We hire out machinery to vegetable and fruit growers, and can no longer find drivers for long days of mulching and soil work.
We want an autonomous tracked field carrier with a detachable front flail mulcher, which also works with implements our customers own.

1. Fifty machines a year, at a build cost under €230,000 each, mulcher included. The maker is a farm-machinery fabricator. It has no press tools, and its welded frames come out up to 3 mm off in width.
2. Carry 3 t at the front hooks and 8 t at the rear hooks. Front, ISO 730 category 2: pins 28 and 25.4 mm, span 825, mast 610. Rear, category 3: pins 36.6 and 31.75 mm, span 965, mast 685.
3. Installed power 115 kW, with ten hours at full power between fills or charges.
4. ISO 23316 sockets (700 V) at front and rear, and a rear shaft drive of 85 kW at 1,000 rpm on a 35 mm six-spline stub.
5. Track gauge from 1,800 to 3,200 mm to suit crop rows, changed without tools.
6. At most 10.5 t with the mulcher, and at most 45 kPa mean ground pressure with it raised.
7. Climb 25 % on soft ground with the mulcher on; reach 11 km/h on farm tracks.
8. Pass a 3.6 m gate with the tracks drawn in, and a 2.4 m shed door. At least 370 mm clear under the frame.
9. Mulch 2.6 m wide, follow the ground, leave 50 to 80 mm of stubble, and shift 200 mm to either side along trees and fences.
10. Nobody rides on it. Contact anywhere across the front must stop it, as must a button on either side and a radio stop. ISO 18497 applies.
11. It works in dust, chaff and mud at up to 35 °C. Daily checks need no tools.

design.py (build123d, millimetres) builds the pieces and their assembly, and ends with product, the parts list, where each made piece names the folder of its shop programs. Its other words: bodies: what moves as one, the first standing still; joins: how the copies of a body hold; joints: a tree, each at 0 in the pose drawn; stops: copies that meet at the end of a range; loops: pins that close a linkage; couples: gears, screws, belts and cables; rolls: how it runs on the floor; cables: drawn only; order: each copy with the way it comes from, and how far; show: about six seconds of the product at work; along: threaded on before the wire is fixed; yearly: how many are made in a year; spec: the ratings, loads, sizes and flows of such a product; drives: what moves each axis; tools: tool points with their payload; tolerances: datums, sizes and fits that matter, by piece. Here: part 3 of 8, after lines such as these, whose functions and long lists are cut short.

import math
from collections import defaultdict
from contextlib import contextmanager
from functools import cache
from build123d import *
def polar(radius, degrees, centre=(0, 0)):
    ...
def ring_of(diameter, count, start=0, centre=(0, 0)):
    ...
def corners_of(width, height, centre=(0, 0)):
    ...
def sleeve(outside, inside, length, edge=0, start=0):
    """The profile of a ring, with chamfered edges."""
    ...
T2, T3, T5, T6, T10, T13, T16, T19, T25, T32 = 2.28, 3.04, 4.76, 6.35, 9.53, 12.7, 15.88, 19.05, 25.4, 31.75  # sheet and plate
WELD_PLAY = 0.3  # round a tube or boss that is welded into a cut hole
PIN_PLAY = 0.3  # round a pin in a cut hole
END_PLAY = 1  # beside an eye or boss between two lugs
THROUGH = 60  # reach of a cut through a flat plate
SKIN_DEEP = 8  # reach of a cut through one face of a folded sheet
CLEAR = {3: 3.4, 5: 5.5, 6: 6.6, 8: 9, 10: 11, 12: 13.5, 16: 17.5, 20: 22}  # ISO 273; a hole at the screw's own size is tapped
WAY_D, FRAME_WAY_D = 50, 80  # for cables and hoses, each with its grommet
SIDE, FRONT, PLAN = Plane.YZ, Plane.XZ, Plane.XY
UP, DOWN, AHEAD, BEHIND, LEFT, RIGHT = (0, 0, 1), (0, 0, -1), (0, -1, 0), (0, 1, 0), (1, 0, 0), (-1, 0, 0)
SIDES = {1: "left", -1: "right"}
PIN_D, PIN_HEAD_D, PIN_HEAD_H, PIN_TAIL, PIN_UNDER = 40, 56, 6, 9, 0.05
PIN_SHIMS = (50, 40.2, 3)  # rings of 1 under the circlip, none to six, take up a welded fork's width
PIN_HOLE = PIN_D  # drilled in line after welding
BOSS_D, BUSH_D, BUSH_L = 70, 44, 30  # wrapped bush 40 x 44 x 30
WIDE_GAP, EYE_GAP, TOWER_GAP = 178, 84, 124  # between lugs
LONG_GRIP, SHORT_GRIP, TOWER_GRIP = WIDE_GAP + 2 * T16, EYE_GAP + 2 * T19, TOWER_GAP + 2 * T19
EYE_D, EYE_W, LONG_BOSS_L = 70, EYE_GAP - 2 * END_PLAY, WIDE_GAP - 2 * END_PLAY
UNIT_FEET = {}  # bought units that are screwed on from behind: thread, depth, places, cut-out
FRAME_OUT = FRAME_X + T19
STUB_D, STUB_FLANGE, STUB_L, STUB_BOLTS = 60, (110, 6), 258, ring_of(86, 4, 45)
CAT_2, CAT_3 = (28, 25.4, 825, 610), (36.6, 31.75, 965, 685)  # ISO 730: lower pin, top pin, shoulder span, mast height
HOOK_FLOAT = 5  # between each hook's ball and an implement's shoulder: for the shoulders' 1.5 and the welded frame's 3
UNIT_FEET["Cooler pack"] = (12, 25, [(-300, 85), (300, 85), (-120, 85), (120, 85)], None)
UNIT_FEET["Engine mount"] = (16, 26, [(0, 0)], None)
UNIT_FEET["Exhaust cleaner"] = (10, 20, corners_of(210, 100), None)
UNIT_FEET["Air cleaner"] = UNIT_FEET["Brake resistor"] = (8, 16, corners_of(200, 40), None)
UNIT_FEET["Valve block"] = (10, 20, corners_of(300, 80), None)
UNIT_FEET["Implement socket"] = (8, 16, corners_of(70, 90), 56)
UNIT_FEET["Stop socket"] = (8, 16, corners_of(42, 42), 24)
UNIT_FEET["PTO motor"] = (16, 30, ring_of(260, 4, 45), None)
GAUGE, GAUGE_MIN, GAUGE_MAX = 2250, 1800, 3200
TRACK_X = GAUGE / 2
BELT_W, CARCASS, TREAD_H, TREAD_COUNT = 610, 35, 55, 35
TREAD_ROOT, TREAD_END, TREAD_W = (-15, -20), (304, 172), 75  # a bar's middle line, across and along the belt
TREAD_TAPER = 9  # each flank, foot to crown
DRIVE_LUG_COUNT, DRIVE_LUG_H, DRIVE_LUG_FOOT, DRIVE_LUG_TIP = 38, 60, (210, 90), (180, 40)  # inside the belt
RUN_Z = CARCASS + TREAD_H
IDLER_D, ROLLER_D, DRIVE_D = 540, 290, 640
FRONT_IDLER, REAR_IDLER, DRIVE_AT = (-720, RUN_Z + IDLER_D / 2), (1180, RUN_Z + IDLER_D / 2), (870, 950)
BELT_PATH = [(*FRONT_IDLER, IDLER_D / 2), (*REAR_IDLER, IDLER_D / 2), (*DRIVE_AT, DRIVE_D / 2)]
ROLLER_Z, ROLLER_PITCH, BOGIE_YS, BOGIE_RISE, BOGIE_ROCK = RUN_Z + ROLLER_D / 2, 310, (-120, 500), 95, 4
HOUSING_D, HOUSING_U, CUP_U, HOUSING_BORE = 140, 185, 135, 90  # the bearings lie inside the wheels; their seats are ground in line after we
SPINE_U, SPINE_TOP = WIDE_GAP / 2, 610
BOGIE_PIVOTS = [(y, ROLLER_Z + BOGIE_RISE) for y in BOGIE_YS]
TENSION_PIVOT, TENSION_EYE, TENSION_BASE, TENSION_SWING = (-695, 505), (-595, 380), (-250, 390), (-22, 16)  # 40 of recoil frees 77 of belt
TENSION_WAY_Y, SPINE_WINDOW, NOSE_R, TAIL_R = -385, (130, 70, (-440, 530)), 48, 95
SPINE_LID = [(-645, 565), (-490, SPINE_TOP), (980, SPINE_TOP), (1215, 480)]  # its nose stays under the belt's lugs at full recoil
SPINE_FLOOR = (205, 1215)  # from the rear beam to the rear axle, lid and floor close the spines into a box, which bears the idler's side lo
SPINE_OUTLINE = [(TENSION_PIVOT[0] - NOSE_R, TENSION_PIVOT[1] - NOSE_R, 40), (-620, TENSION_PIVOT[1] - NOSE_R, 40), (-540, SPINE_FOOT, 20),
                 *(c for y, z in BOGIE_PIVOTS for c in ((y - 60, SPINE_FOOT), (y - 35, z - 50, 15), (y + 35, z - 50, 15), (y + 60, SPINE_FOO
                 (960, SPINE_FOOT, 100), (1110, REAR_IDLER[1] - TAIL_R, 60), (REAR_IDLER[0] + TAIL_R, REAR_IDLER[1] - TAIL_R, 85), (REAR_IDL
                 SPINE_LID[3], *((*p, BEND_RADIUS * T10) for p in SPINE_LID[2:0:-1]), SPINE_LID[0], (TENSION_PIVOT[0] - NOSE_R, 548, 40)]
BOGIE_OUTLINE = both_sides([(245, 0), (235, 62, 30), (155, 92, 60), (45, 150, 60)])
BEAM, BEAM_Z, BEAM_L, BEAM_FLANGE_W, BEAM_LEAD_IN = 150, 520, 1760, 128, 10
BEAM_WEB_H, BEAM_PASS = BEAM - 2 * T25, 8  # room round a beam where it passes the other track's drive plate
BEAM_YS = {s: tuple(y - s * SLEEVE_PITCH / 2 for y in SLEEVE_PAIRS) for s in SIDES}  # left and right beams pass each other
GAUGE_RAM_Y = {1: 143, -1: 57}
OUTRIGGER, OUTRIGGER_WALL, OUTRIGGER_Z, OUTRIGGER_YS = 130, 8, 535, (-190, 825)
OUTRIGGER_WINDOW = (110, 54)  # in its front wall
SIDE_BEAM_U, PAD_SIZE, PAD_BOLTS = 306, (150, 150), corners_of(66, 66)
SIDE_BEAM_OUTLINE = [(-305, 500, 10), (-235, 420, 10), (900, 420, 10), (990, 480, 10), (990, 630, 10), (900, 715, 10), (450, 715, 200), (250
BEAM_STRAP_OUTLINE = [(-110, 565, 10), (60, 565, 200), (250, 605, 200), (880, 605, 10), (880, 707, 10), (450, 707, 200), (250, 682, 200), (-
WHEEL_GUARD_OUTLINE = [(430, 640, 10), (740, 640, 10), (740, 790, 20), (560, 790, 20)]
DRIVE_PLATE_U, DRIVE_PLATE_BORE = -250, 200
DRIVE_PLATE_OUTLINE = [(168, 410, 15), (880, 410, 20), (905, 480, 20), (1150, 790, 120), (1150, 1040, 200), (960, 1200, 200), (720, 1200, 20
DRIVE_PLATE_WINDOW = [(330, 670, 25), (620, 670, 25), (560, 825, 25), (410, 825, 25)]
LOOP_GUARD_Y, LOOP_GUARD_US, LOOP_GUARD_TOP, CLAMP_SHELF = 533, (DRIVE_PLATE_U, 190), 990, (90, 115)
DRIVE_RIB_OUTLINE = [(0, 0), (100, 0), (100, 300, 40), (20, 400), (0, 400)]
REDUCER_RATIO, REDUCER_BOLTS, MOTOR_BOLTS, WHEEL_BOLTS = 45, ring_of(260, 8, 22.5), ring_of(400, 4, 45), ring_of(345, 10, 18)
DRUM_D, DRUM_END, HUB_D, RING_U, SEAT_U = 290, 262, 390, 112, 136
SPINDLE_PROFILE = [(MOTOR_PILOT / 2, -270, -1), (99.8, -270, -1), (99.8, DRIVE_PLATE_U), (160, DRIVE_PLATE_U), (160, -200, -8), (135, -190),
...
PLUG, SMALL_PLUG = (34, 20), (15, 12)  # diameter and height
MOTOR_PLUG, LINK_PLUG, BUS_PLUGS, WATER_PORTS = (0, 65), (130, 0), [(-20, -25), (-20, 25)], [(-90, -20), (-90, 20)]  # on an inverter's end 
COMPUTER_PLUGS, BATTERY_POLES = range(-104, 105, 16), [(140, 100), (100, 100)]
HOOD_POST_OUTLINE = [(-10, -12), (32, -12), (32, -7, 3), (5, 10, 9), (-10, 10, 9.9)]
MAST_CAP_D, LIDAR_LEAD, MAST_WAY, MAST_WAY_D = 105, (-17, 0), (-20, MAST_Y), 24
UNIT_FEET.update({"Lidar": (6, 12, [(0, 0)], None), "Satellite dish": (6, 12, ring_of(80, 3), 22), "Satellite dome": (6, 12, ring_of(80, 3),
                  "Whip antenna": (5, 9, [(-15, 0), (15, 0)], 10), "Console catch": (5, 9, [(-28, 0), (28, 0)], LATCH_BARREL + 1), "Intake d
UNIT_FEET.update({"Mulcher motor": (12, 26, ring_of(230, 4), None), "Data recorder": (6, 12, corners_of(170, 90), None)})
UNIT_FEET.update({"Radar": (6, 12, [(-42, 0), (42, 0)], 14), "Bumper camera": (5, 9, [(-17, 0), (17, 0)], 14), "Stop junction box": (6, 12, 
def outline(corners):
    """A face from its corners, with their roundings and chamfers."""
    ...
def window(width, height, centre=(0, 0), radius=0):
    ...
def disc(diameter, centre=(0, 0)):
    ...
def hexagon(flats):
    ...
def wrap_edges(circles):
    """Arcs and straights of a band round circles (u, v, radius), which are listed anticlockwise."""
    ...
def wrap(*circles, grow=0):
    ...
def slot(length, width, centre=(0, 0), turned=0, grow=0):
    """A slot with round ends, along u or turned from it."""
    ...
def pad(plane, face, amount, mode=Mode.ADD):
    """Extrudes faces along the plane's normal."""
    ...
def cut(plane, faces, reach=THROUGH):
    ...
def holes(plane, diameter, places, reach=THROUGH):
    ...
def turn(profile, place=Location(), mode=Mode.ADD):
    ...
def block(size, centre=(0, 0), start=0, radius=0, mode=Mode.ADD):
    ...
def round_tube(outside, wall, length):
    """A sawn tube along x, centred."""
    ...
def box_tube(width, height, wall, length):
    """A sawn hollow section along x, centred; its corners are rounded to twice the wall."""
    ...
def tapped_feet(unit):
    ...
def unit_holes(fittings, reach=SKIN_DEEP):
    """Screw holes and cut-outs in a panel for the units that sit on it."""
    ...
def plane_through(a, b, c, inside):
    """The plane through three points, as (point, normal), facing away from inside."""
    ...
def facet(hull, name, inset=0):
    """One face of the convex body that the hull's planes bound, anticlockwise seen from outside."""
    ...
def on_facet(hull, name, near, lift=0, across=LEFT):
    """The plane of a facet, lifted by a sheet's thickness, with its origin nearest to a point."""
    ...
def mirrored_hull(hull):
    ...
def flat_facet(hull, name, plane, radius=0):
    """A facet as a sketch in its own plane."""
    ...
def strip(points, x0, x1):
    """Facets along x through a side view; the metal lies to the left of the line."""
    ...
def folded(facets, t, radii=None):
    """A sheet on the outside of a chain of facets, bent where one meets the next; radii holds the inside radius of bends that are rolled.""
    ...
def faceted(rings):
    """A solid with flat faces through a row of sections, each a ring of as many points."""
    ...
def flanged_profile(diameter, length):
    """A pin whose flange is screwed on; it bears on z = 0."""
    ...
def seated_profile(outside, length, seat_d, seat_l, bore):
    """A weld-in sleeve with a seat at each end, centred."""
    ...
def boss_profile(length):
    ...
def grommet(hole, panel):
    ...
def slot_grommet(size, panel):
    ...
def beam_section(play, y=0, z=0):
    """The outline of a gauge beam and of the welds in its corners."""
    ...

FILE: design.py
def make_rubber_track():
    path = wrap_edges(BELT_PATH)

    def station(share):
        """The belt's inner face at a share of its length: x across, y along, z outward."""
        run = share % 1 * sum(e.length for e in path)
        for edge in path:
            if run <= edge.length:
                break
            run -= edge.length
        p, t = edge.position_at(run / edge.length), edge.tangent_at(run / edge.length)
        return Plane((0, p.X, p.Y), x_dir=RIGHT, z_dir=(0, t.Y, -t.X))

    length, half, blocks = sum(e.length for e in path), TREAD_W / 2, []
    for k in range(2 * TREAD_COUNT):
        hand, rings = (-1) ** k, []
        for f in (0, 0.25, 0.5, 0.75, 1):
            u, middle = (a + (b - a) * f for a, b in zip(TREAD_ROOT, TREAD_END))
            section = ((-half, CARCASS - 4), (half, CARCASS - 4), (half - TREAD_TAPER, RUN_Z), (TREAD_TAPER - half, RUN_Z))
            rings.append([station(k / (2 * TREAD_COUNT) - (middle + s) / length).from_local_coords((hand * u, 0, h)) for s, h in section])
        blocks.append(faceted(rings))
    for k in range(DRIVE_LUG_COUNT):
        seat = station(k / DRIVE_LUG_COUNT)
        blocks.append(faceted([[seat.from_local_coords((*c, z)) for c in corners_of(*size)] for size, z in ((DRIVE_LUG_FOOT, 4), (DRIVE_LUG_TIP, -DRIVE_LUG_H))]))
    with BuildPart() as part:
        pad(SIDE.offset(-BELT_W / 2), Face(wrap(*BELT_PATH, grow=CARCASS).outer_wire(), [wrap(*BELT_PATH).outer_wire()]), BELT_W)
        add(blocks)
    return part.part


# ---- Track frame
def spine_blank():
    pad(SIDE, outline(SPINE_OUTLINE), T16)
    holes(SIDE, PIN_HOLE, [*BOGIE_PIVOTS, TENSION_PIVOT, TENSION_BASE])
    holes(SIDE, HOUSING_D + WELD_PLAY, [REAR_IDLER])


def make_outer_spine():
    with BuildPart() as part:
        spine_blank()
        cut(SIDE, slot(*SPINE_WINDOW))
    return part.part


def inner_spine(side):
    with BuildPart() as part:
        spine_blank()
        cut(SIDE, [beam_section(WELD_PLAY / 2, y, BEAM_Z) for y in BEAM_YS[side]])
        holes(SIDE, 16, [(GAUGE_RAM_Y[side] + dy, BEAM_Z + dz) for dy, dz in GAUGE_ROD_BOLTS])
    return part.part


def make_left_inner_spine():
    return inner_spine(1)


def make_right_inner_spine():
    return inner_spine(-1)


def make_spine_lid():
    half = (WIDE_GAP + T16) / 2
    with BuildPart() as part:
        add(folded(strip(SPINE_LID, -half, half), T10))
        unit_holes([("Accumulator", Plane((0, *ACCUMULATOR_AT)))], THROUGH)
        holes(PLAN.offset(SPINE_TOP), WAY_D, [(0, TENSION_WAY_Y)])
    return part.part


def make_spine_floor():
    with BuildPart() as part:
        pad(PLAN, window(WIDE_GAP, SPINE_FLOOR[1] - SPINE_FLOOR[0], (0, sum(SPINE_FLOOR) / 2)), T10)
    return part.part


def make_bogie_plate():
    with BuildPart() as part:
        pad(SIDE.offset(-T25 / 2), outline(BOGIE_OUTLINE), T25)
        holes(SIDE, HOUSING_D + WELD_PLAY, [(s * ROLLER_PITCH / 2, 0) for s in SIDES])
        holes(SIDE, BOSS_D + WELD_PLAY, [(0, BOGIE_RISE)])
    return part.part


def make_tension_link():
    """One of the two cheeks, between which the cylinder's eye lies."""
    with BuildPart() as part:
        pad(SIDE, wrap((*FRONT_IDLER, 92), (*TENSION_EYE, NOSE_R), (*TENSION_PIVOT, NOSE_R)), T19)
        holes(SIDE, HOUSING_D + WELD_PLAY, [FRONT_IDLER])
        holes(SIDE, BOSS_D + WELD_PLAY, [TENSION_PIVOT])
        holes(SIDE, PIN_HOLE, [TENSION_EYE])
    return part.part


def make_beam_flange():
    """It runs from its tip at x = 0 to the outer spine."""
    half = BEAM_FLANGE_W / 2
    with BuildPart() as part:
        pad(PLAN.offset(-T25 / 2), outline([(0, -half, -BEAM_LEAD_IN), (BEAM_L, -half), (BEAM_L, half), (0, half, -BEAM_LEAD_IN)]), T25)
    return part.part


def make_beam_web():
    with BuildPart() as part:
        pad(FRONT.offset(-T16 / 2), window(BEAM_L, BEAM_WEB_H, (BEAM_L / 2, 0)), T16)
    return part.part


def make_beam_cap():
    with BuildPart() as part:
        block((BEAM - T16, BEAM - T25, T10), radius=25)  # its weld is ground to a lead-in
    return part.part


OUTRIGGER_L, STAY_L = SIDE_BEAM_U - T19 - SPINE_U - T16, -DRIVE_PLATE_U - SPINE_U - T16


def make_outrigger():
    with BuildPart() as part:
        box_tube(OUTRIGGER, OUTRIGGER, OUTRIGGER_WALL, OUTRIGGER_L)
        cut(FRONT.offset(OUTRIGGER / 2), slot(*OUTRIGGER_WINDOW), 2 * OUTRIGGER_WALL)
    return part.part


def make_drive_stay():
    with BuildPart() as part:
        box_tube(OUTRIGGER, OUTRIGGER, OUTRIGGER_WALL, STAY_L)
    return part.part


def make_outrigger_pad():
    with BuildPart() as part:
        pad(SIDE, window(*PAD_SIZE, radius=15), T19)
        holes(SIDE, 16, PAD_BOLTS)
    return part.part


SIDE_BEAM_BOLTS = [(y + dy, OUTRIGGER_Z + dz) for y in OUTRIGGER_YS for dy, dz in PAD_BOLTS]


def make_side_beam():
    with BuildPart() as part:
        pad(SIDE, outline(SIDE_BEAM_OUTLINE), T19)
        holes(SIDE, CLEAR[16], SIDE_BEAM_BOLTS)
    return part.part


def make_side_beam_strap():
    with BuildPart() as part:
        pad(SIDE, outline(BEAM_STRAP_OUTLINE), T5)
    return part.part


def make_wheel_guard():
    with BuildPart() as part:
        pad(SIDE, outline(WHEEL_GUARD_OUTLINE), T10)
    return part.part

def drive_plate(side):
    with BuildPart() as part:
        pad(SIDE, outline(DRIVE_PLATE_OUTLINE), T25)
        cut(SIDE, [outline(DRIVE_PLATE_WINDOW), beam_section(WELD_PLAY / 2, BEAM_YS[side][1], BEAM_Z), beam_section(BEAM_PASS, BEAM_YS[-side][1], BEAM_Z)])
        if side > 0:  # it passes the gauge cylinder's coupling on its way in
            cut(SIDE, window(*(n + BEAM_PASS for n in GAUGE_ROD_FOOT[:2]), (GAUGE_RAM_Y[side], BEAM_Z), BEAM_PASS / 2))
        on_axis = SIDE.shift_origin((0, *DRIVE_AT))
        holes(on_axis, DRIVE_PLATE_BORE + PIN_PLAY, [(0, 0)])
        holes(on_axis, CLEAR[20], REDUCER_BOLTS)
        holes(on_axis, 12, MOTOR_BOLTS)
    return part.part


def make_left_drive_plate():
    return drive_plate(1)


def make_right_drive_plate():
    return drive_plate(-1)


def make_loop_guard():
    (inner, outer), foot = LOOP_GUARD_US, SPINE_TOP + T10
    with BuildPart() as part:
        pad(FRONT, outline([(inner, foot), (outer, foot, 20), (outer, LOOP_GUARD_TOP, 100), (inner, LOOP_GUARD_TOP, 20)]), -T5)
    return part.part


def make_clamp_shelf():
    with BuildPart() as part:
        block((*CLAMP_SHELF, T6), (0, -CLAMP_SHELF[1] / 2))
    return part.part


def make_drive_rib():
    with BuildPart() as part:
        pad(PLAN, outline(DRIVE_RIB_OUTLINE), T19)
    return part.part


# ---- Track drive
def cage_ring(inner, outer, bore=CAGE_BORE, face=0):
    """One ring of the cage, drafted, from its inner to its outer face along z."""
    lean = abs(outer - inner) * math.tan(math.radians(CAGE_DRAFT))
    return [(bore / 2, inner, -CAGE_EDGE), (DRIVE_D / 2, inner, -CAGE_EDGE), (DRIVE_D / 2 - lean, outer, -face), (bore / 2 + lean, outer, -face)]


def cage_bars():
    """Round bars that flare into the rings."""
    r, flare = BAR_D / 2, BAR_FLARE
    profile = [(0, -RING_U), (r + flare, -RING_U), (r, flare - RING_U, flare), (r, RING_U - flare, flare), (r + flare, RING_U), (0, RING_U)]
    for p in ring_of(BAR_CIRCLE, BAR_COUNT):
        turn(profile, Pos(*p))


def make_drive_cage():
    with BuildPart() as part:
        turn(cage_ring(RING_U, SEAT_U))
        turn(cage_ring(-RING_U, -SEAT_U, CAGE_LIP, CAGE_EDGE))
        cage_bars()
        holes(PLAN.offset(SEAT_U), 16, CAGE_BOLTS)
        holes(PLAN.offset(-SEAT_U), CLEAR[6], CAGE_CLAMPS)
    return part.part


def make_drive_disc():
    with BuildPart() as part:
        pad(PLAN, disc(DRIVE_D - 20), T16)
        holes(PLAN, DRUM_D + PIN_PLAY, [(0, 0)])
        holes(PLAN, CLEAR[20], WHEEL_BOLTS)
        holes(PLAN, CLEAR[16], CAGE_BOLTS)
    return part.part


def spline_gaps(diameter, shrink=0):
    """The six gaps of a straight-sided spline."""
    return [Rot(0, 0, 60 * k) * window(2 * SPLINE_DEEP, SPLINE_W - shrink, ((diameter + shrink) / 2, 0)) for k in range(6)]


def make_reducer_spindle():
    with BuildPart() as part:
        turn(SPINDLE_PROFILE)
        pad(PLAN.offset(DRIVE_PLATE_U), [disc(20, p) for p in REDUCER_BOLTS], 32, Mode.SUBTRACT)
    return part.part


def make_reducer_hub():
    with BuildPart() as part:
        turn(REDUCER_HUB_PROFILE)
        pad(PLAN.offset(SEAT_U), [disc(20, p) for p in WHEEL_BOLTS], -36, Mode.SUBTRACT)
        pad(PLAN.offset(DRUM_END), [Pos(*p) * hexagon(16) for p in COVER_BOLT_HEADS], 6)
    return part.part


def make_reducer_gears():
    with BuildPart() as part:
        turn(SUN_PROFILE)
        socket = PLAN.offset(MOTOR_SHAFT_END - SPLINE_L)
        pad(socket, disc(MOTOR_SHAFT_D), SPLINE_L + 2, Mode.SUBTRACT)
        pad(socket, spline_gaps(MOTOR_SHAFT_D, 0.1), SPLINE_L + 2)
    return part.part


def make_track_motor_stator():
    with BuildPart() as part:
        turn(STATOR_PROFILE)
        block(MOTOR_BOX, (-MOTOR_BOX_AT[0], 0), -MOTOR_BOX_AT[1] - MOTOR_BOX[2], 8)
        holes(PLAN, CLEAR[12], MOTOR_BOLTS, MOTOR_L + 1)
        pad(PLAN.offset(-MOTOR_L), [disc(30, p) for p in MOTOR_BOLTS], 30, Mode.SUBTRACT)
    return part.part


def make_track_motor_rotor():
    with BuildPart() as part:
        turn(ROTOR_PROFILE)
        pad(PLAN.offset(MOTOR_SHAFT_END - MOTOR_U), spline_gaps(MOTOR_SHAFT_D), -SPLINE_L - 2, Mode.SUBTRACT)
    return part.part


def make_track_brake():
    with BuildPart() as part:
        turn(BRAKE_PROFILE)
    return part.part


def make_accumulator():
    with BuildPart() as part:
        turn(ACCUMULATOR_PROFILE)
        tapped_feet("Accumulator")
    return part.part


# ---- Cylinders. They run along z from the base pin or the rod's pin, which lie along x; ports face +y.
def ram_barrel(ram, eye_width, ports=None):
    barrel, bore, rod, neck, end, _ = ram
    turn([(0, neck), (barrel / 2, neck, -4), (barrel / 2, end, -3), (rod / 2 + 0.05, end), (rod / 2 + 0.05, end - GLAND_L), (bore / 2, end - GLAND_L), (bore / 2, neck + 15), (0, neck + 15)])
    block((min(eye_width, 60), 44, neck))
    pad(SIDE.offset(-eye_width / 2), disc(EYE_D), eye_width)
    holes(SIDE, PIN_D + 0.1, [(0, 0)], eye_width)
    pad(FRONT.offset(2 - barrel / 2), [disc(RAM_PORT[0], (0, z)) for z in ports or (neck + 30, end - GLAND_L - 10)], -RAM_PORT[1])


def ram_rod(ram, eye_width):
    _, bore, rod, _, _, length = ram
    turn([(0, -length), (bore / 2 - 0.05, -length), (bore / 2 - 0.05, PISTON_L - length), (rod / 2, PISTON_L - length), (rod / 2, -EYE_D / 2 + 10), (0, -EYE_D / 2 + 10)])
    pad(SIDE.offset(-eye_width / 2), disc(EYE_D), eye_width)
    holes(SIDE, PIN_D + 0.1, [(0, 0)], eye_width)


def make_tension_barrel():
    with BuildPart() as part:
        ram_barrel(TENSION_RAM, LONG_BOSS_L, TENSION_PORTS)
    return part.part


def make_tension_rod():
    with BuildPart() as part:
        ram_rod(TENSION_RAM, EYE_W)
    return part.part


def flanged_barrel(ram, length, flange, bolts):
    """A barrel whose rod leaves through its flange, at z = 0."""
    barrel, bore, rod = ram
    turn(sleeve(barrel, 0, length, 2, -length))
    block(flange, start=-flange[2], radius=8)
    turn(sleeve(bore, 0, length - GLAND_L - 15, 0, 15 - length), mode=Mode.SUBTRACT)
    holes(PLAN, rod + 0.1, [(0, 0)])
    holes(PLAN, CLEAR[12], bolts)


def make_gauge_barrel():
    with BuildPart() as part:
        flanged_barrel(GAUGE_RAM, GAUGE_RAM_L, GAUGE_RAM_FLANGE, GAUGE_RAM_BOLTS)
    return part.part


def make_gauge_rod():
    (_, bore, rod), (collar, high, floor) = GAUGE_RAM, ROD_COLLAR
    length = TRACK_X - SPINE_U - T16 - FRAME_OUT - GAUGE_RAM_FLANGE[2] + GLAND_L + PISTON_L + (GAUGE_MAX - GAUGE) / 2
    with BuildPart() as part:
        turn([(0, -length), (bore / 2 - 0.05, -length), (bore / 2 - 0.05, PISTON_L - length), (rod / 2, PISTON_L - length), (rod / 2, -floor - high), (collar / 2, -floor - high), (collar / 2, -floor), (0, -floor)])
    return part.part


def make_gauge_coupling():
    collar, high, floor = ROD_COLLAR
    with BuildPart() as part:
        block(GAUGE_ROD_FOOT, start=-GAUGE_ROD_FOOT[2], radius=8)
        pad(PLAN.offset(-floor), disc(collar + 2 * ROD_FLOAT), -high, Mode.SUBTRACT)
        holes(PLAN, GAUGE_RAM[2] + 2 * ROD_FLOAT, [(0, 0)])
        holes(PLAN, CLEAR[16], GAUGE_ROD_BOLTS)
    return part.part


# ---- Front hitch
def make_front_arm():
    with BuildPart() as part:
        pad(SIDE, outline(FRONT_ARM_OUTLINE), T32)
        holes(SIDE, ROCK_TUBE[0] + WELD_PLAY, [(0, 0)])
        holes(SIDE, CROSS_TUBE[0] + WELD_PLAY, [ARM_TUBE_AT])
        holes(SIDE, BOSS_D + WELD_PLAY, [(-FRONT_ARM_L, 0)])
    return part.part


def make_rock_tube():
    with BuildPart() as part:
        round_tube(*ROCK_TUBE, ROCK_L)
    return part.part


def plug_profile():
    return seated_profile(ROCK_TUBE[0] - 2 * ROCK_TUBE[1] - 0.4, PLUG_L, *STUB_BUSH, PLUG_BORE)


def make_rock_plug():
    with BuildPart() as part:
        turn(plug_profile())
    return part.part


def make_stub_bush():
    with BuildPart() as part:
        turn(sleeve(STUB_BUSH[0], STUB_D, STUB_BUSH[1], 0.4, -STUB_BUSH[1]))
    return part.part


def make_stub_pin():
    with BuildPart() as part:
        turn(flanged_profile(STUB_D, STUB_L))
        holes(PLAN, CLEAR[8], STUB_BOLTS)
    return part.part


def make_knee_pin():
    with BuildPart() as part:
        turn(flanged_profile(PIN_D, KNEE_GRIP + 2))
        holes(PLAN, CLEAR[8], STUB_BOLTS)
    return part.part


def make_lift_lever():
    with BuildPart() as part:
        pad(SIDE, wrap((0, 0, 82), (*LEVER_EYE, 42)), T19)
        holes(SIDE, ROCK_TUBE[0] + WELD_PLAY, [(0, 0)])
        holes(SIDE, PIN_HOLE, [LEVER_EYE])
    return part.part


def make_front_arm_tube():
    with BuildPart() as part:
        round_tube(*CROSS_TUBE, ROCK_L)
    return part.part


def make_arm_tube_cap():
    with BuildPart() as part:
        pad(PLAN, disc(CROSS_TUBE[0] - 2 * CROSS_TUBE[1] - WELD_PLAY), T5)
    return part.part


def make_coupler_tube_cap():
    with BuildPart() as part:
        pad(PLAN, disc(COUPLER_TUBE[0] - 2 * COUPLER_TUBE[1] - WELD_PLAY), T5)
    return part.part


def upright_holes():
    holes(SIDE, PIN_HOLE, [(0, 0)])
    cut(SIDE, disc(*LIGHTENING_HOLE))


def set_bolt_seat(x=T25 / 2):
    return Plane((x, *SET_BOLT_SEAT), x_dir=LEFT, z_dir=(0, *polar(1, SET_BOLT_ANGLE)))


def fork_cheek(corners):
    """One cheek of a tilt cylinder's fork. Its set bolt's hole is drilled and tapped into the cut edge."""
    pad(SIDE, outline(corners), T25)
    holes(SIDE, PIN_HOLE, [TILT_EYE])
    holes(SIDE, COUPLER_TUBE[0] + WELD_PLAY, [MID_TUBE])
    pad(set_bolt_seat(), disc(SET_BOLT[0]), -math.dist(SET_BOLT_SEAT, TILT_EYE), Mode.SUBTRACT)


def make_outer_upright():
    with BuildPart() as part:
        fork_cheek(OUTER_UPRIGHT_OUTLINE)
        upright_holes()
        holes(SIDE, 8, STUB_BOLTS)
    return part.part


def make_fork_lug():
    with BuildPart() as part:
        fork_cheek(FORK_LUG_OUTLINE)
    return part.part


def make_inner_upright():
    with BuildPart() as part:
        pad(SIDE, outline(INNER_UPRIGHT_OUTLINE), T16)
        upright_holes()
        holes(SIDE, COUPLER_TUBE[0] + WELD_PLAY, [MID_TUBE, TOP_TUBE])
    return part.part


def make_coupler_mid_tube():
    with BuildPart() as part:
        round_tube(*COUPLER_TUBE, MID_TUBE_L)
    return part.part


def make_coupler_top_tube():
    with BuildPart() as part:
        round_tube(*COUPLER_TUBE, TOP_TUBE_L)
    return part.part


def make_valve_shelf():
    with BuildPart() as part:
        block((*VALVE_SHELF, T6), (0, TOP_TUBE[0] + COUPLER_TUBE[0] / 2 + VALVE_SHELF[1] / 2 - SHIFT_VALVE_AT[1]), -T6)
        unit_holes([("Shift valve", PLAN)])
    return part.part


def make_valve_guard():
    with BuildPart() as part:
        pad(FRONT, outline(VALVE_GUARD_OUTLINE), T13)
    return part.part


def make_shift_valve():
    (coil_x, coil, shoulder, top), (lever_x, lever, reach, lean), (plug_x, plug, neck), (nipple, length, level) = VALVE_COIL, VALVE_LEVER, VALVE_PLUG, VALVE_NIPPLE
    with BuildPart() as part:
        block(SHIFT_VALVE)
        turn([(0, 0), (coil / 2, 0), (coil / 2, shoulder), (coil / 2 - 4, shoulder), (coil / 2 - 4, top), (0, top)], Pos(coil_x, 0))
        pad(Plane(Pos(lever_x, 0, SHIFT_VALVE[2] - 2) * Rot(0, -lean, 0)), disc(lever), reach)
        pad(PLAN, disc(12, (plug_x, 0)), neck)
        block(plug, (plug_x, 0), neck)
        turn([(0, 0), (nipple / 2, 0), (nipple / 2, length - 25), (nipple / 2 + 3, length - 25), (nipple / 2 + 3, length), (0, length)], at((coil_x, 0, level), LEFT))
        tapped_feet("Shift valve")
    return part.part


def hitch_pin_holes(diameter, centre):
    holes(SIDE, diameter + PIN_PLAY, [centre])
    holes(SIDE, PEG_D + 1, [(centre[0], centre[1] - PEG_DROP)])


def make_top_link_lug():
    with BuildPart() as part:
        pad(SIDE, wrap(*TOP_LUG_CIRCLES), T13)
        holes(SIDE, COUPLER_TUBE[0] + WELD_PLAY, [MID_TUBE, TOP_TUBE])
        hitch_pin_holes(CAT_2[1], TOP_LINK_EYE)
        holes(SIDE, CAT_2[1] + PIN_PLAY, SPARE_LINK_HOLES)
    return part.part


def hook(pin, width):
    """A latched hook with its ball. The face at x = 0 is welded on."""
    (behind, foot, taper), middle = HOOK_HORN, -width / 2
    pad(SIDE, outline(HOOK_OUTLINE), -width)
    wedges = [[(middle + s * u, z) for u, z in ((width / 2, foot), (width / 2, foot + 50), (width / 2 - 50 * math.tan(math.radians(taper)), foot + 50))] for s in SIDES]
    pad(FRONT.offset(-behind), [outline(w) for w in wedges], 100, Mode.SUBTRACT)
    pad(SIDE.offset(middle - BALL_W / 2), disc(BALL_D), BALL_W)
    holes(SIDE, pin + PIN_PLAY, [(0, 0)])
    holes(SIDE, HOOK_PIN_D, HOOK_PINS)


def make_left_front_hook():
    with BuildPart() as part:
        hook(CAT_2[0], FRONT_HOOK_W)
    return part.part


def make_right_front_hook():
    with BuildPart() as part:
        add(mirror(make_left_front_hook(), Plane.YZ, mode=Mode.PRIVATE))
    return part.part


def make_rear_hook():
    with BuildPart() as part:
        hook(CAT_3[0], BALL_W)
    return part.part


def hitch_pin(diameter, grip):
    """A pin with a cross hole for its linch pin; the head bears on z = 0."""
    turn([(0, -grip - 22), (diameter / 2, -grip - 22, -3), (diameter / 2, 0), (diameter / 2 + 7, 0), (diameter / 2 + 7, 10, -2), (0, 10)])
    pad(PLAN, wrap((0, 0, 15), (0, -PEG_DROP, PEG_D)), 8)
    pad(PLAN, disc(PEG_D, (0, -PEG_DROP)), -T13)
    holes(FRONT, LINCH_D + 0.2, [(0, -grip - LINCH_D / 2 - LINCH_PLAY)])


LOWER_GRIP, TOP_GRIP = BALL_W + 2 * HOOK_FLOAT + 1.5 + 2 * T13, TOP_LINK_GAP + 2 * T13


def make_lower_link_pin():
    with BuildPart() as part:
        hitch_pin(CAT_2[0], LOWER_GRIP)
    return part.part


def make_top_link_pin():
    with BuildPart() as part:
        hitch_pin(CAT_2[1], TOP_GRIP)
    return part.part


def linch_shims(diameter):
    with BuildPart() as part:
        turn(sleeve(*LINCH_SHIMS[diameter], PIN_SHIMS[2]))
    return part.part


def make_lower_link_pin_shims():
    return linch_shims(CAT_2[0])


def make_top_link_pin_shims():
    return linch_shims(CAT_2[1])


def make_rear_top_pin_shims():
    return linch_shims(CAT_3[1])


def make_linch_pin():
    ring, wire = LINCH_RING
    with BuildPart() as part:
        pad(FRONT.offset(-20), disc(LINCH_D), LINCH_L)
        pad(FRONT.offset(-20), window(14, 8), -12)
        turn(sleeve(ring + wire, ring - wire, wire, wire / 4, -wire / 2), Pos(0, (ring - wire - CAT_2[0]) / 2 - 0.2))  # the ring has sprung over the hitch pin's end
    return part.part


def top_link_eye(pin=CAT_2[1], diameter=TOP_LINK_EYE_D, z=0):
    pad(SIDE.offset(0.5 - TOP_LINK_GAP / 2), disc(diameter, (0, z)), TOP_LINK_GAP - 1)
    holes(SIDE, pin + PIN_PLAY, [(0, z)])


def turnbuckle(outside, start, end):
    """The sleeve, with its tommy bar and its winged lock nut."""
    turn(sleeve(outside, 0, end - start, 4, start))
    pad(FRONT.offset(-TOMMY_BAR[1] / 2), disc(TOMMY_BAR[0], (0, (start + end) / 2)), TOMMY_BAR[1])
    pad(PLAN.offset(start), wrap((0, 0, outside / 2 + 1), (0, -LOCK_TAB[1], 6)), LOCK_TAB[0])


def make_top_link_sleeve():
    with BuildPart() as part:
        turnbuckle(*TURNBUCKLE)
        holes(PLAN, SPINDLE_D, [(0, 0)], TURNBUCKLE[2])
    return part.part


def make_top_link_eye():
    with BuildPart() as part:
        turn(sleeve(SPINDLE_D, 0, SPINDLE_LS[0] - 20, start=20))
        top_link_eye()
    return part.part


def make_top_link_spindle():
    with BuildPart() as part:
        turn(sleeve(SPINDLE_D, 0, SPINDLE_LS[1] - 20, start=-SPINDLE_LS[1]))
        top_link_eye()
    return part.part


def make_tilt_barrel():
    with BuildPart() as part:
        ram_barrel(TILT_RAM, EYE_W)
        barrel, _, _, neck, end, _ = TILT_RAM
        block(TILT_VALVE, (0, barrel / 2 + TILT_VALVE[1] / 2 - 7), TILT_VALVE_AT, 3)
        pad(PLAN.offset(neck + 30), disc(TILT_PIPE_D, (0, barrel / 2 + TILT_PIPE_D / 2 - 1)), end - GLAND_L - neck - 40)
    return part.part


def make_tilt_rod():
    with BuildPart() as part:
        ram_rod(TILT_RAM, EYE_W)
    return part.part


def make_float_accumulator():
    return make_accumulator()


def make_front_lift_barrel():
    with BuildPart() as part:
        ram_barrel(LIFT_RAM, EYE_W)
    return part.part


def make_front_lift_rod():
    with BuildPart() as part:
        ram_rod(LIFT_RAM, EYE_W)
    return part.part


# ---- Rear hitch
def make_rear_arm():
    with BuildPart() as part:
        pad(SIDE, wrap(*REAR_ARM_CIRCLES), T19)
        holes(SIDE, BOSS_D + WELD_PLAY, [(0, 0), (REAR_ARM_L, 0)])
        holes(SIDE, PIN_HOLE, [(REAR_RAM_AT, 0)])
        holes(SIDE, CROSS_TUBE[0] + WELD_PLAY, [REAR_TUBE_AT])
    return part.part


def make_rear_arm_tube():
    with BuildPart() as part:
        round_tube(*CROSS_TUBE, REAR_ARM_TUBE_L)
    return part.part


def make_short_boss():
    with BuildPart() as part:
        turn(boss_profile(EYE_W))
    return part.part


def make_rear_upright():
    with BuildPart() as part:
        pad(SIDE, outline(REAR_UPRIGHT_OUTLINE), T16)
        holes(SIDE, PIN_HOLE, [(0, 0)])
        holes(SIDE, COUPLER_TUBE[0] + WELD_PLAY, REAR_TOP_TUBES)
    return part.part


def make_rear_mast():
    with BuildPart() as part:
        pad(SIDE, outline(REAR_MAST_OUTLINE), T19)
        holes(SIDE, PIN_HOLE, [REAR_LINK_EYE])
        hitch_pin_holes(CAT_3[1], REAR_MAST_PIN)
        holes(SIDE, COUPLER_TUBE[0] + WELD_PLAY, REAR_TOP_TUBES)
    return part.part


def make_fork_web():
    with BuildPart() as part:
        pad(FRONT, window(WIDE_GAP, FORK_WEB[2]), -T16)
    return part.part


def make_mast_spacer():
    with BuildPart() as part:
        pad(SIDE, disc(REAR_TOP_LINK[3]), T16)
        holes(SIDE, CAT_3[1] + PIN_PLAY, [(0, 0)])
    return part.part


def make_rear_top_link():
    outside, screw, length, eye = REAR_TOP_LINK
    with BuildPart() as part:
        turn(sleeve(screw, 0, length - 40, start=20))
        turn(sleeve(outside, 0, length - 170, 4, 85))
        pad(SIDE.offset(-TOMMY_BAR[1] / 2), disc(TOMMY_BAR[0], (0, length - 110)), TOMMY_BAR[1])
        for z in (0, length):
            top_link_eye(CAT_3[1], eye, z)
    return part.part


def make_rear_top_pin():
    with BuildPart() as part:
        hitch_pin(CAT_3[1], SHORT_GRIP)
    return part.part


def make_rear_top_tube():
    with BuildPart() as part:
        round_tube(*COUPLER_TUBE, REAR_TOP_TUBE_L)
    return part.part


def make_rear_link():
    with BuildPart() as part:
        pad(SIDE.offset(-T25 / 2), wrap((0, 0, 52), (REAR_ARM_L, 0, 52)), T25)
        holes(SIDE, BOSS_D + WELD_PLAY, [(0, 0), (REAR_ARM_L, 0)])
    return part.part


def make_rear_lift_barrel():
    with BuildPart() as part:
        ram_barrel(REAR_RAM, LONG_BOSS_L)
    return part.part


def make_rear_lift_rod():
    with BuildPart() as part:
        ram_rod(REAR_RAM, TOWER_GAP - 2 * END_PLAY)
    return part.part


# ---- Side pods
def along_x(point):
    return point[0] + 100, *point[1:]


@cache
def pod_hull(side):
    front, corner, shoulder, rear = CREASE
    hull = {name: plane_through(*points, POD_CORE) for name, points in {
        "upper front": (front, corner, POD_BROW), "upper corner": (corner, shoulder, POD_PEAK), "upper side": (shoulder, rear, POD_PEAK),
        "lower front": (front, corner, POD_CHIN), "lower corner": (corner, shoulder, POD_CHIN), "lower side": (shoulder, rear, POD_HEEL),
        "slope": (POD_RIDGE, along_x(POD_RIDGE), POD_PEAK), "shoulder": (POD_RIDGE, Vector(POD_RIDGE) + Vector(BEHIND), POD_PEAK), "back": (POD_TAIL, along_x(POD_TAIL), rear)}.items()}
    hull.update(wall=(front, RIGHT), roof=(POD_RIDGE, UP), floor=(POD_CHIN, -FLOOR_UP))
    return hull if side > 0 else mirrored_hull(hull)


def handed(side, point):
    return side * point[0], *point[1:]


def pod_fittings(side):
    """For each sheet of a pod's cover, the units that sit on it."""
    on = lambda name, point, across=LEFT: on_facet(pod_hull(side), name, handed(side, point), T2, across)
    ahead = (0, side, 0)
    return {"hatch": on("upper side", HATCH_AT, ahead), "upper": [("Pod handle", on("upper side", HANDLE_AT, ahead)), *[("Pod camera", on("upper front", CAMERA_AT))] * (side > 0)],
            "lower": [("Pod latch", on("lower side", LATCH_AT, ahead))], "roof": [("Work lamp", on("slope", LAMP_AT))],
            "buttons": [("Stop button", on("lower corner", POD_STOP_AT)), *(("Push button", on("lower corner", p)) for p in POD_BUTTONS_AT * (side > 0))]}


def pod_lugs(side):
    for name, near in POD_LUGS:
        seat = on_facet(pod_hull(side), name, (side * (POD_X + POD_WALL), *near))
        yield Plane(seat.origin, x_dir=-seat.z_dir.cross(Vector(side, 0, 0)), z_dir=(side, 0, 0))


def pod_sheet(side, sheet, names):
    add(folded([facet(pod_hull(side), name) for name in names], T2))
    unit_holes(pod_fittings(side).get(sheet, []))


def upper_skin(side):
    with BuildPart() as part:
        pod_sheet(side, "upper", ("upper front", "upper corner", "upper side"))
        cut(pod_fittings(side)["hatch"], window(*HATCH, radius=5), SKIN_DEEP)
    return part.part


def lower_skin(side):
    with BuildPart() as part:
        pod_sheet(side, "lower", ("lower front", "lower corner", "lower side"))
        for _, plane in pod_fittings(side)["buttons"]:
            holes(plane, BUTTON_HOLE, [(0, 0)], SKIN_DEEP)
    return part.part


def pod_roof(side):
    with BuildPart() as part:
        pod_sheet(side, "roof", ("slope", "roof"))
        cut(PLAN.offset(POD_RIDGE[2]), [window(40, T13 + 2 * HINGE_PLAY, (side * COVER_AXIS[0], y)) for y in COVER_HINGES.values()], SKIN_DEEP)
    return part.part


def pod_shoulder(side):
    with BuildPart() as part:
        pod_sheet(side, "shoulder", ("shoulder",))
        if side > 0:
            holes(filler_seat(), FILLER_CAP[0] + 2 * FILLER_PLAY, [(0, 0)], SKIN_DEEP)
    return part.part


def filler_seat():
    point, normal = pod_hull(1)["shoulder"]
    return on_facet(pod_hull(1), "shoulder", (*FILLER_AT, point.Z - (FILLER_AT[0] - point.X) * normal.X / normal.Z))


def make_left_upper_skin():
    return upper_skin(1)


def make_right_upper_skin():
    return upper_skin(-1)


def make_left_lower_skin():
    return lower_skin(1)


def make_right_lower_skin():
    return lower_skin(-1)


def make_left_pod_roof():
    return pod_roof(1)


def make_right_pod_roof():
    return pod_roof(-1)


def make_left_pod_shoulder():
    return pod_shoulder(1)


def make_right_pod_shoulder():
    return pod_shoulder(-1)


def make_pod_back():
    with BuildPart() as part:
        pad(PLAN, flat_facet(pod_hull(1), "back", on_facet(pod_hull(1), "back", POD_TAIL)), T2)
    return part.part


def make_cover_lug():
    with BuildPart() as part:
        pad(PLAN, outline(LUG_OUTLINE), T10)
        holes(PLAN, 8, [(0, LUG_HOLE)])
    return part.part


def make_peg_lug():
    with BuildPart() as part:
        pad(PLAN, outline(LUG_OUTLINE), T10)
        holes(PLAN, CLEAR[8], [(0, LUG_HOLE)])
    return part.part


def make_latch_keeper():
    with BuildPart() as part:
        pad(PLAN, outline(LUG_OUTLINE), T10)
    return part.part


def seal_seat(side):
    """On the outboard face of a pod's wall, inside the pod, along the cover's slope."""
    slope = on_facet(pod_hull(side), "slope", handed(side, (POD_X + POD_WALL, *POD_RIDGE[1:])))
    return Plane(slope.origin - slope.y_dir * SEAL_AT - slope.z_dir * (SEAL[1] / 2), x_dir=slope.y_dir * side, z_dir=(side, 0, 0))


def seal_screws():
    return [tuple(seal_seat(1).from_local_coords((*p, 0)))[1:] for p in SEAL_SCREWS]


def make_cover_seal():
    with BuildPart() as part:
        block(SEAL)
        holes(PLAN, 6, SEAL_SCREWS)
    return part.part


def hinge_plate(corners, bore):
    with BuildPart() as part:
        pad(PLAN.offset(-T13 / 2), outline(corners), T13)
        holes(PLAN, bore, [(0, 0)])
    return part.part


def make_hinge_knuckle():
    return hinge_plate(KNUCKLE_OUTLINE, HINGE_BORE)


def make_pod_hinge_post():
    return hinge_plate(POD_POST_OUTLINE, SHOULDER_SCREW[2])


def make_hood_hinge_post():
    return hinge_plate(HOOD_POST_OUTLINE, SHOULDER_SCREW[2])

def make_shoulder_screw():
    shoulder, length, thread_d, thread_l, head, high = SHOULDER_SCREW
    with BuildPart() as part:
        turn([(0, -thread_l), (thread_d / 2, -thread_l, -0.6), (thread_d / 2, 0), (shoulder / 2, 0), (shoulder / 2, length), (head / 2, length), (head / 2, length + high, -0.6), (0, length + high)])
        pad(PLAN.offset(length + high), hexagon(5), -4, Mode.SUBTRACT)
    return part.part


def strut_lengths(pins):
    """A gas spring between two pins, which are given from its lid's hinge: its length when shut, and its stroke."""
    fixed, moving = (Vector(*p) for p in pins)
    shut, opened = ((moving.rotate(Axis.Z, a) - fixed).length for a in (0, LID_OPEN))
    return shut, opened - shut


def strut_eye(way):
    pad(SIDE.offset(-STRUT_EYE[1] / 2), disc(STRUT_EYE[0]), STRUT_EYE[1])
    pad(PLAN, disc(STRUT_EYE[1] - 1), way * STRUT_NECK)


def strut_barrel(strut, pins):
    (barrel, rod), end = strut, strut_lengths(pins)[0] - 2 * STRUT_NECK
    with BuildPart() as part:
        strut_eye(1)
        turn([(0, STRUT_NECK), (barrel / 2, STRUT_NECK, -3), (barrel / 2, end, -1), (rod / 2 + 0.05, end), (rod / 2 + 0.05, end - STRUT_NECK), (barrel / 2 - 1.5, end - STRUT_NECK),
              (barrel / 2 - 1.5, STRUT_NECK + 5), (0, STRUT_NECK + 5)])
        holes(SIDE, HINGE_BORE, [(0, 0)])
    return part.part


def strut_rod(strut, pins):
    (barrel, rod), piston = strut, -3 * STRUT_NECK - strut_lengths(pins)[1]
    with BuildPart() as part:
        strut_eye(-1)
        turn([(0, piston - STRUT_PISTON), (barrel / 2 - 1.55, piston - STRUT_PISTON), (barrel / 2 - 1.55, piston), (rod / 2, piston), (rod / 2, -STRUT_NECK), (0, -STRUT_NECK)])
        holes(SIDE, HINGE_BORE, [(0, 0)])
    return part.part


def make_cover_strut_barrel():
    return strut_barrel(COVER_STRUT, COVER_STRUT_PINS)


def make_cover_strut_rod():
    return strut_rod(COVER_STRUT, COVER_STRUT_PINS)


def make_strut_foot():
    with BuildPart() as part:
        block((*STRUT_FOOT, T10), radius=5)
        holes(PLAN, 8, [(0, v) for v in STRUT_FOOT_SCREWS])
    return part.part


def make_strut_lug():
    (u, v), foot = COVER_STRUT_PINS[0], (POD_WALL / 2 + T10, STRUT_FOOT_Z - COVER_AXIS[1])
    with BuildPart() as part:
        pad(PLAN, outline([(foot[0], foot[1] - STRUT_LUG_W / 2), (u + 15, v - 14, 12), (u + 15, v + 14, 12), (foot[0], foot[1] + STRUT_LUG_W / 2)]), T10)
        holes(PLAN, SHOULDER_SCREW[2], [(u, v)])
    return part.part


def make_cover_rib():
    """It spreads the gas spring's push into the corner between the cover's side and shoulder."""
    section = Plane((COVER_AXIS[0], COVER_STRUT_Y, COVER_AXIS[1]), x_dir=LEFT, z_dir=AHEAD)
    side, shoulder = (section.intersect(Plane(p, z_dir=n)) for p, n in (pod_hull(1)[name] for name in ("upper side", "shoulder")))
    corner, (u, v) = section.to_local_coords(side.intersect(shoulder)), COVER_STRUT_PINS[1]
    down, inward = (section.to_local_coords(section.origin + line.direction) for line in (side, shoulder))
    foot, toe = corner + down * ((v - 30 - corner.Y) / down.Y), corner + inward * (-35 / inward.X)
    with BuildPart() as part:
        pad(PLAN, outline([(foot.X, foot.Y), (corner.X, corner.Y, -5), (toe.X, toe.Y), (u - 16, v - 16, 14)]), -T10)
        holes(PLAN, SHOULDER_SCREW[2], [(u, v)])
    return part.part


def on_floor(side, across, along):
    return Plane(handed(side, tuple(FLOOR_AT + Vector(across, 0, 0) + FLOOR_ALONG * along)), x_dir=LEFT, z_dir=FLOOR_UP)


FLOOR_FITTINGS = [(unit, on_floor(-1, across, along)) for unit, across, along in FLOOR_UNITS]
WALL_FITTINGS = [(unit, Plane((-POD_X - POD_WALL, y, z), x_dir=AHEAD, z_dir=RIGHT)) for unit, y, z in WALL_UNITS]
SIGNAL_WAYS = [(y, z - COMPUTER[1] / 2 - SIGNAL_DROP) for _, y, z in WALL_UNITS[1:3]]
STRUT_SCREWS = [(COVER_STRUT_Y + T10 / 2, STRUT_FOOT_Z + v) for v in STRUT_FOOT_SCREWS]


def power_ways():
    return [BATTERY_WAY, WATER_WAY, SAFETY_WAY, *(tuple(plane.from_local_coords((0, *MOTOR_PLUG)))[1:] for unit, plane in FLOOR_FITTINGS if unit == "Inverter")]


def make_signal_grommet():
    with BuildPart() as part:
        slot_grommet(SIGNAL_SLOT, POD_WALL)
    return part.part


def make_wide_grommet():
    with BuildPart() as part:
        slot_grommet(WIDE_SLOT, POD_WALL)
    return part.part


def make_mast_grommet():
    with BuildPart() as part:
        grommet(MAST_WAY_D, T3)
    return part.part


def pod_wall(side):
    hull = {**pod_hull(1), "floor": (Vector(POD_CHIN) - FLOOR_UP * WALL_SKIRT, -FLOOR_UP), "foot": ((0, 0, WALL_FOOT - 35), DOWN)}
    point, normal = hull["lower front"]
    hull["lower front"] = point - normal * WALL_RELIEF, normal
    face = SIDE.offset(POD_X if side > 0 else -POD_X - POD_WALL)
    with BuildPart() as part:
        pad(face, outline([(p.Y, p.Z) for p in facet(hull, "wall", WALL_GAP)]), POD_WALL)
        holes(face, CLEAR[8], STRUT_SCREWS)
        holes(face, CLEAR[6], seal_screws())
        if side > 0:
            cut(face, slot(*SIGNAL_SLOT, TANK_WAY))
        else:
            holes(face, WAY_D, power_ways())
            cut(face, [slot(*WIDE_SLOT, SOCKET_WAY, 90), slot(*WIDE_SLOT, OIL_WAY), *(slot(*SIGNAL_SLOT, way) for way in SIGNAL_WAYS)])
            unit_holes(WALL_FITTINGS, THROUGH)
    return part.part


def pod_floor(side):
    hull = {**pod_hull(1), "floor": (FLOOR_AT, -FLOOR_UP), "wall": (FLOOR_AT - Vector(4, 0, 0), RIGHT)}
    with BuildPart() as part:
        add(folded([facet(hull if side > 0 else mirrored_hull(hull), "floor", 4)], T5))
        if side > 0:
            holes(strap_foot(), CLEAR[8], [(x, LUG_HOLE) for x in STRAP_XS])
        else:
            unit_holes(FLOOR_FITTINGS)
    return part.part


def make_left_pod_wall():
    return pod_wall(1)


def make_right_pod_wall():
    return pod_wall(-1)


def make_left_pod_floor():
    return pod_floor(1)


def make_right_pod_floor():
    return pod_floor(-1)


def make_pod_rib():
    with BuildPart() as part:
        pad(PLAN, outline(RIB_OUTLINE), T10)
    return part.part


def make_pod_post():
    with BuildPart() as part:
        turn(POST_PROFILE)
    return part.part


def tank_body(inset):
    (x0, x1), (y0, y1), (a, b), (c, d) = TANK_XS, TANK_YS, TANK_CORNER, TANK_BROW
    hull = {"inner": ((x0, 0, 0), RIGHT), "outer": ((x1, 0, 0), LEFT), "front": ((0, y0, 0), AHEAD), "back": ((0, y1, 0), BEHIND), "top": ((0, 0, TANK_TOP), UP), "floor": (FLOOR_AT, -FLOOR_UP),
            "corner": plane_through((*a, 0), (*b, 0), (*b, 1), POD_CORE), "brow": plane_through((0, *c), (0, *d), (1, *d), POD_CORE)}
    hull = {name: (Vector(p) - Vector(n) * inset, n) for name, (p, n) in hull.items()}
    solid = Solid(Shell([Face(Wire.make_polygon(facet(hull, name))) for name in hull]))
    return solid.fillet(TANK_R - inset, solid.edges())


def make_diesel_tank():
    with BuildPart() as part:
        add(tank_body(0))
        add(tank_body(TANK_WALL), mode=Mode.SUBTRACT)
        holes(PLAN.offset(TANK_TOP), FILLER_D, [FILLER_AT], 2 * TANK_WALL)
    return part.part


def floor_z(y):
    return FLOOR_AT.Z + (y - FLOOR_AT.Y) * POD_FLOOR_SLOPE


def round_tank(gap):
    """The three corners of a strap's way over the tank, at a gap from it, and the directions of its two legs."""
    brow = math.degrees(math.atan2(TANK_BROW[1][1] - TANK_BROW[0][1], TANK_BROW[1][0] - TANK_BROW[0][0]))
    faces, legs = ([Vector(polar(1, a)) for a in (180 - front, 90 + brow, 90, rear)] for front, rear in ((0, 0), STRAP_LEANS))
    mitre = lambda normals, k: (normals[k] + normals[k + 1]) / (1 + normals[k].dot(normals[k + 1]))
    corners = [Vector(p) - mitre(faces, k) * TANK_R + mitre(legs, k) * (TANK_R + gap) for k, p in enumerate((*TANK_BROW, (TANK_YS[1], TANK_TOP)))]
    return corners, (legs[0].rotate(Axis.Z, 90), legs[-1].rotate(Axis.Z, -90))


STRAP_GAP = LINER[1] - RUBBER_SQUEEZE


def stud_seat():
    """Where the studs' axes meet the top of the tank stop's flange."""
    (corner, *_), (down, _) = round_tank(STRAP_GAP + T2)
    point = corner + down * ((TANK_STOP_TOP - corner.Y) / down.Y)
    return Plane((0, point.X, point.Y), x_dir=LEFT, z_dir=(0, -down.X, -down.Y))


def strap_heel():
    """Where a strap's rear leg meets the floor."""
    (*_, corner), (_, down) = round_tank(STRAP_GAP)
    heel = corner + down * ((floor_z(corner.X) - corner.Y) / (down.Y - POD_FLOOR_SLOPE * down.X))
    return Vector(0, heel.X, heel.Y)


def strap_foot():
    """The floor under a strap's foot, from the end of its bend."""
    return Plane(strap_heel() + FLOOR_ALONG * (STRAP_FOOT - LUG_H - 4), x_dir=LEFT, z_dir=FLOOR_UP)


def make_tank_strap():
    corners, _ = round_tank(STRAP_GAP)
    start, heel = stud_seat().from_local_coords((0, T2, STRAP_END)), strap_heel()
    line = [(start.Y, start.Z), *((p.X, p.Y) for p in corners), *((p.Y, p.Z) for p in (heel, heel + FLOOR_ALONG * STRAP_FOOT))]
    with BuildPart() as part:
        add(folded(strip(line, -STRAP_W / 2, STRAP_W / 2), T2, dict.fromkeys(range(len(corners)), TANK_R + STRAP_GAP)))
        holes(strap_foot(), CLEAR[8], [(0, LUG_HOLE)], SKIN_DEEP)
    return part.part


def make_strap_liner():
    def face_line(gap):
        corners, legs = round_tank(gap)
        ends = [corners[k] + legs[k] * (LINER_SKIRT + gap) for k in (0, -1)]
        return [(ends[0].X, ends[0].Y), *((p.X, p.Y, TANK_R + gap) for p in corners), (ends[1].X, ends[1].Y)]

    with BuildPart() as part:
        pad(SIDE.offset(-LINER[0] / 2), outline([*face_line(STRAP_GAP), *reversed(face_line(-RUBBER_SQUEEZE))]), LINER[0])
    return part.part


def make_strap_stud():
    """Its flat is welded to the strap, whose end lies at z = 0."""
    diameter, length, _ = STRAP_STUD
    with BuildPart() as part:
        turn(sleeve(diameter, 0, length, 1, STUD_LAP - length))
        block((diameter, diameter, STUD_LAP), (0, diameter / 2), mode=Mode.SUBTRACT)
    return part.part


def make_tank_stop():
    (foot, flange), seat, y = TANK_STOP_LEGS, stud_seat(), TANK_YS[0] - TANK_PAD[2] + RUBBER_SQUEEZE
    heel, brow = Vector(0, y, floor_z(y)), seat.origin + seat.y_dir * ((y - seat.origin.Y) / seat.y_dir.Y)
    line = [(p.Y, p.Z) for p in (heel - FLOOR_ALONG * foot, heel, brow, brow - seat.y_dir * flange)]
    with BuildPart() as part:
        add(folded(strip(line, FLOOR_AT.X, TANK_STOP_END), T6))
        holes(seat, CLEAR[STRAP_STUD[0]], [(x, 0) for x in STRAP_XS], SKIN_DEEP)
    return part.part


def make_tank_pad():
    with BuildPart() as part:
        block(TANK_PAD, radius=5)
    return part.part


def make_strap_pad():
    """It keeps a strap's foot from peeling up."""
    with BuildPart() as part:
        block((STRAP_W, LUG_H, T10), (0, LUG_H / 2), radius=3)
        holes(PLAN, CLEAR[8], [(0, LUG_HOLE)])
    return part.part


def make_filler_neck():
    (outside, top), (thread_d, _, thread_l) = FILLER_NECK, FILLER_THREAD
    seat, under, bore = FILLER_D / 2, -TANK_WALL - 0.2, FILLER_BORE / 2
    with BuildPart() as part:
        turn([(bore, -25), (seat - 2, -25), (seat + FILLER_BARB, under - 1), (seat + FILLER_BARB, under), (seat, under), (seat, 0), (outside / 2, 0), (outside / 2, top),
              (thread_d / 2, top), (thread_d / 2, top - thread_l - 2), (bore, top - thread_l - 2)])
    return part.part


def make_filler_cap():
    (thread_d, _, thread_l), (diameter, height) = FILLER_THREAD, FILLER_CAP
    stem = filler_seat().origin.Z + 16 - TANK_TOP - FILLER_NECK[1]
    with BuildPart() as part:
        turn([(0, -thread_l), (thread_d / 2, -thread_l, -1), (thread_d / 2, 0), (FILLER_NECK[0] / 2, 0), (FILLER_NECK[0] / 2, stem), (diameter / 2, stem), (diameter / 2, stem + height, -5), (0, stem + height)])
    return part.part


def make_stop_button():
    with BuildPart() as part:
        turn(STOP_PROFILE)
    return part.part


def make_push_button():
    with BuildPart() as part:
        turn(BUTTON_PROFILE)
    return part.part


def make_panel_nut():
    with BuildPart() as part:
        turn(sleeve(BUTTON_NUT[0], BUTTON_THREAD, BUTTON_NUT[1]))
    return part.part


def make_work_lamp():
    head = Pos(0, 0, LAMP_RISE) * Rot(90 - LAMP_LEAN, 0, 0)
    with BuildPart() as part:
        block(LAMP_FOOT, radius=4)
        block((20, 16, LAMP_RISE))
        pad(SIDE.offset(-LAMP_BOLT[1] / 2), Pos(0, LAMP_BOLT[2]) * hexagon(LAMP_BOLT[0]), LAMP_BOLT[1])
        turn([(0, -LAMP_L / 2), (LAMP_D / 2, -LAMP_L / 2, -18), (LAMP_D / 2, LAMP_L / 2, -2), (LAMP_D / 2 - 6, LAMP_L / 2), (LAMP_D / 2 - 6, LAMP_L / 2 - 3), (0, LAMP_L / 2 - 3)], head)  # a bevelled back
        holes(Plane(head).offset(LAMP_L / 2), LAMP_CUP_D, LAMP_CUPS, 6)
        tapped_feet("Work lamp")
    return part.part


def make_pod_camera():
    with BuildPart() as part:
        turn(CAMERA_PROFILE)
        tapped_feet("Pod camera")
    return part.part


def bezel(unit, size, pocket, centre=(0, 0)):
    """A flat fitting with a finger pocket, which reaches into the panel's cut-out."""
    block((*size[:2], size[2] + 2), radius=8)
    pad(PLAN, window(*(n - 2 for n in UNIT_FEET[unit][3]), radius=5), -18)
    pad(PLAN.offset(size[2] + 2), window(*pocket, centre, 4), -size[2] - 16, Mode.SUBTRACT)
    tapped_feet(unit)


def make_service_hatch():
    """Its frame lies behind the skin, and its door flush with it."""
    with BuildPart() as part:
        block((*(n + 18 for n in HATCH), 6), start=-T2 - 6, radius=10)
        block((*(n - 5 for n in HATCH), T2), start=-T2, radius=4)
        block((52, 52, 22), (0, 46), -22, 6)
        block((40, 40, 18), (0, 46), -18, 4, Mode.SUBTRACT)
    return part.part


def make_pod_handle():
    with BuildPart() as part:
        bezel("Pod handle", HANDLE, (76, 32))
    return part.part


def latch_barrel(grip):
    """The barrel of a latch's housing, and the bore for its spindle."""
    pad(PLAN.offset(4 - grip), disc(LATCH_BARREL), grip - 20)
    holes(PLAN, LATCH_SPINDLE + 0.1, [(0, 0)], grip)


def latch_handle(size, floor, grip):
    """A handle in its pocket. A collar keeps its spindle in, and the cam is screwed onto the square at its end."""
    block(size, start=floor + 0.1, radius=3)
    turn([(0, -grip), (8, -grip), (8, 3.9 - grip), (LATCH_SPINDLE / 2, 3.9 - grip), (LATCH_SPINDLE / 2, floor + 0.1), (0, floor + 0.1)])
    pad(PLAN.offset(-grip), window(LATCH_SQUARE, LATCH_SQUARE), 0.2 - LATCH_CAM[2])
    pad(PLAN.offset(-grip - LATCH_CAM[2]), disc(6), 15, Mode.SUBTRACT)


def make_pod_latch():
    with BuildPart() as part:
        bezel("Pod latch", LATCH, (44, 44))
        latch_barrel(LATCH_GRIP)
    return part.part


def make_latch_handle():
    with BuildPart() as part:
        latch_handle((40, 12, 21), -14, LATCH_GRIP)
    return part.part


def make_latch_cam():
    reach, width, thick = LATCH_CAM
    with BuildPart() as part:
        pad(PLAN, slot(reach + width / 2, width, (0, (width / 2 - reach) / 2), 90), -thick)
        cut(PLAN, window(LATCH_SQUARE + 0.1, LATCH_SQUARE + 0.1))
    return part.part


def cased_unit(unit, size, bosses=(), boss=(30, 20), radius=10):
    """A closed case on tapped feet, with plugs, poles or caps on top."""
    block(size, radius=radius)
    if bosses:
        pad(PLAN.offset(size[2]), [disc(boss[0], p) for p in bosses], boss[1])
    tapped_feet(unit)


def make_inverter():
    with BuildPart() as part:
        cased_unit("Inverter", INVERTER, [LINK_PLUG], PLUG)
        pad(PLAN.offset(INVERTER[2]), [disc(SMALL_PLUG[0], p) for p in BUS_PLUGS + WATER_PORTS], SMALL_PLUG[1])
        pad(SIDE.offset(INVERTER[0] / 2), disc(PLUG[0], MOTOR_PLUG), PLUG[1])
    return part.part


def make_fuse_box():
    with BuildPart() as part:
        cased_unit("Fuse box", FUSE_BOX, FUSE_STUDS, (18, PLUG[1]))
    return part.part


def make_battery():
    with BuildPart() as part:
        cased_unit("Battery", BATTERY, BATTERY_POLES, (18, PLUG[1]))
    return part.part


def make_urea_tank():
    with BuildPart() as part:
        cased_unit("Urea tank", UREA_TANK, [(0, 60)], (70, 25), 25)
    return part.part
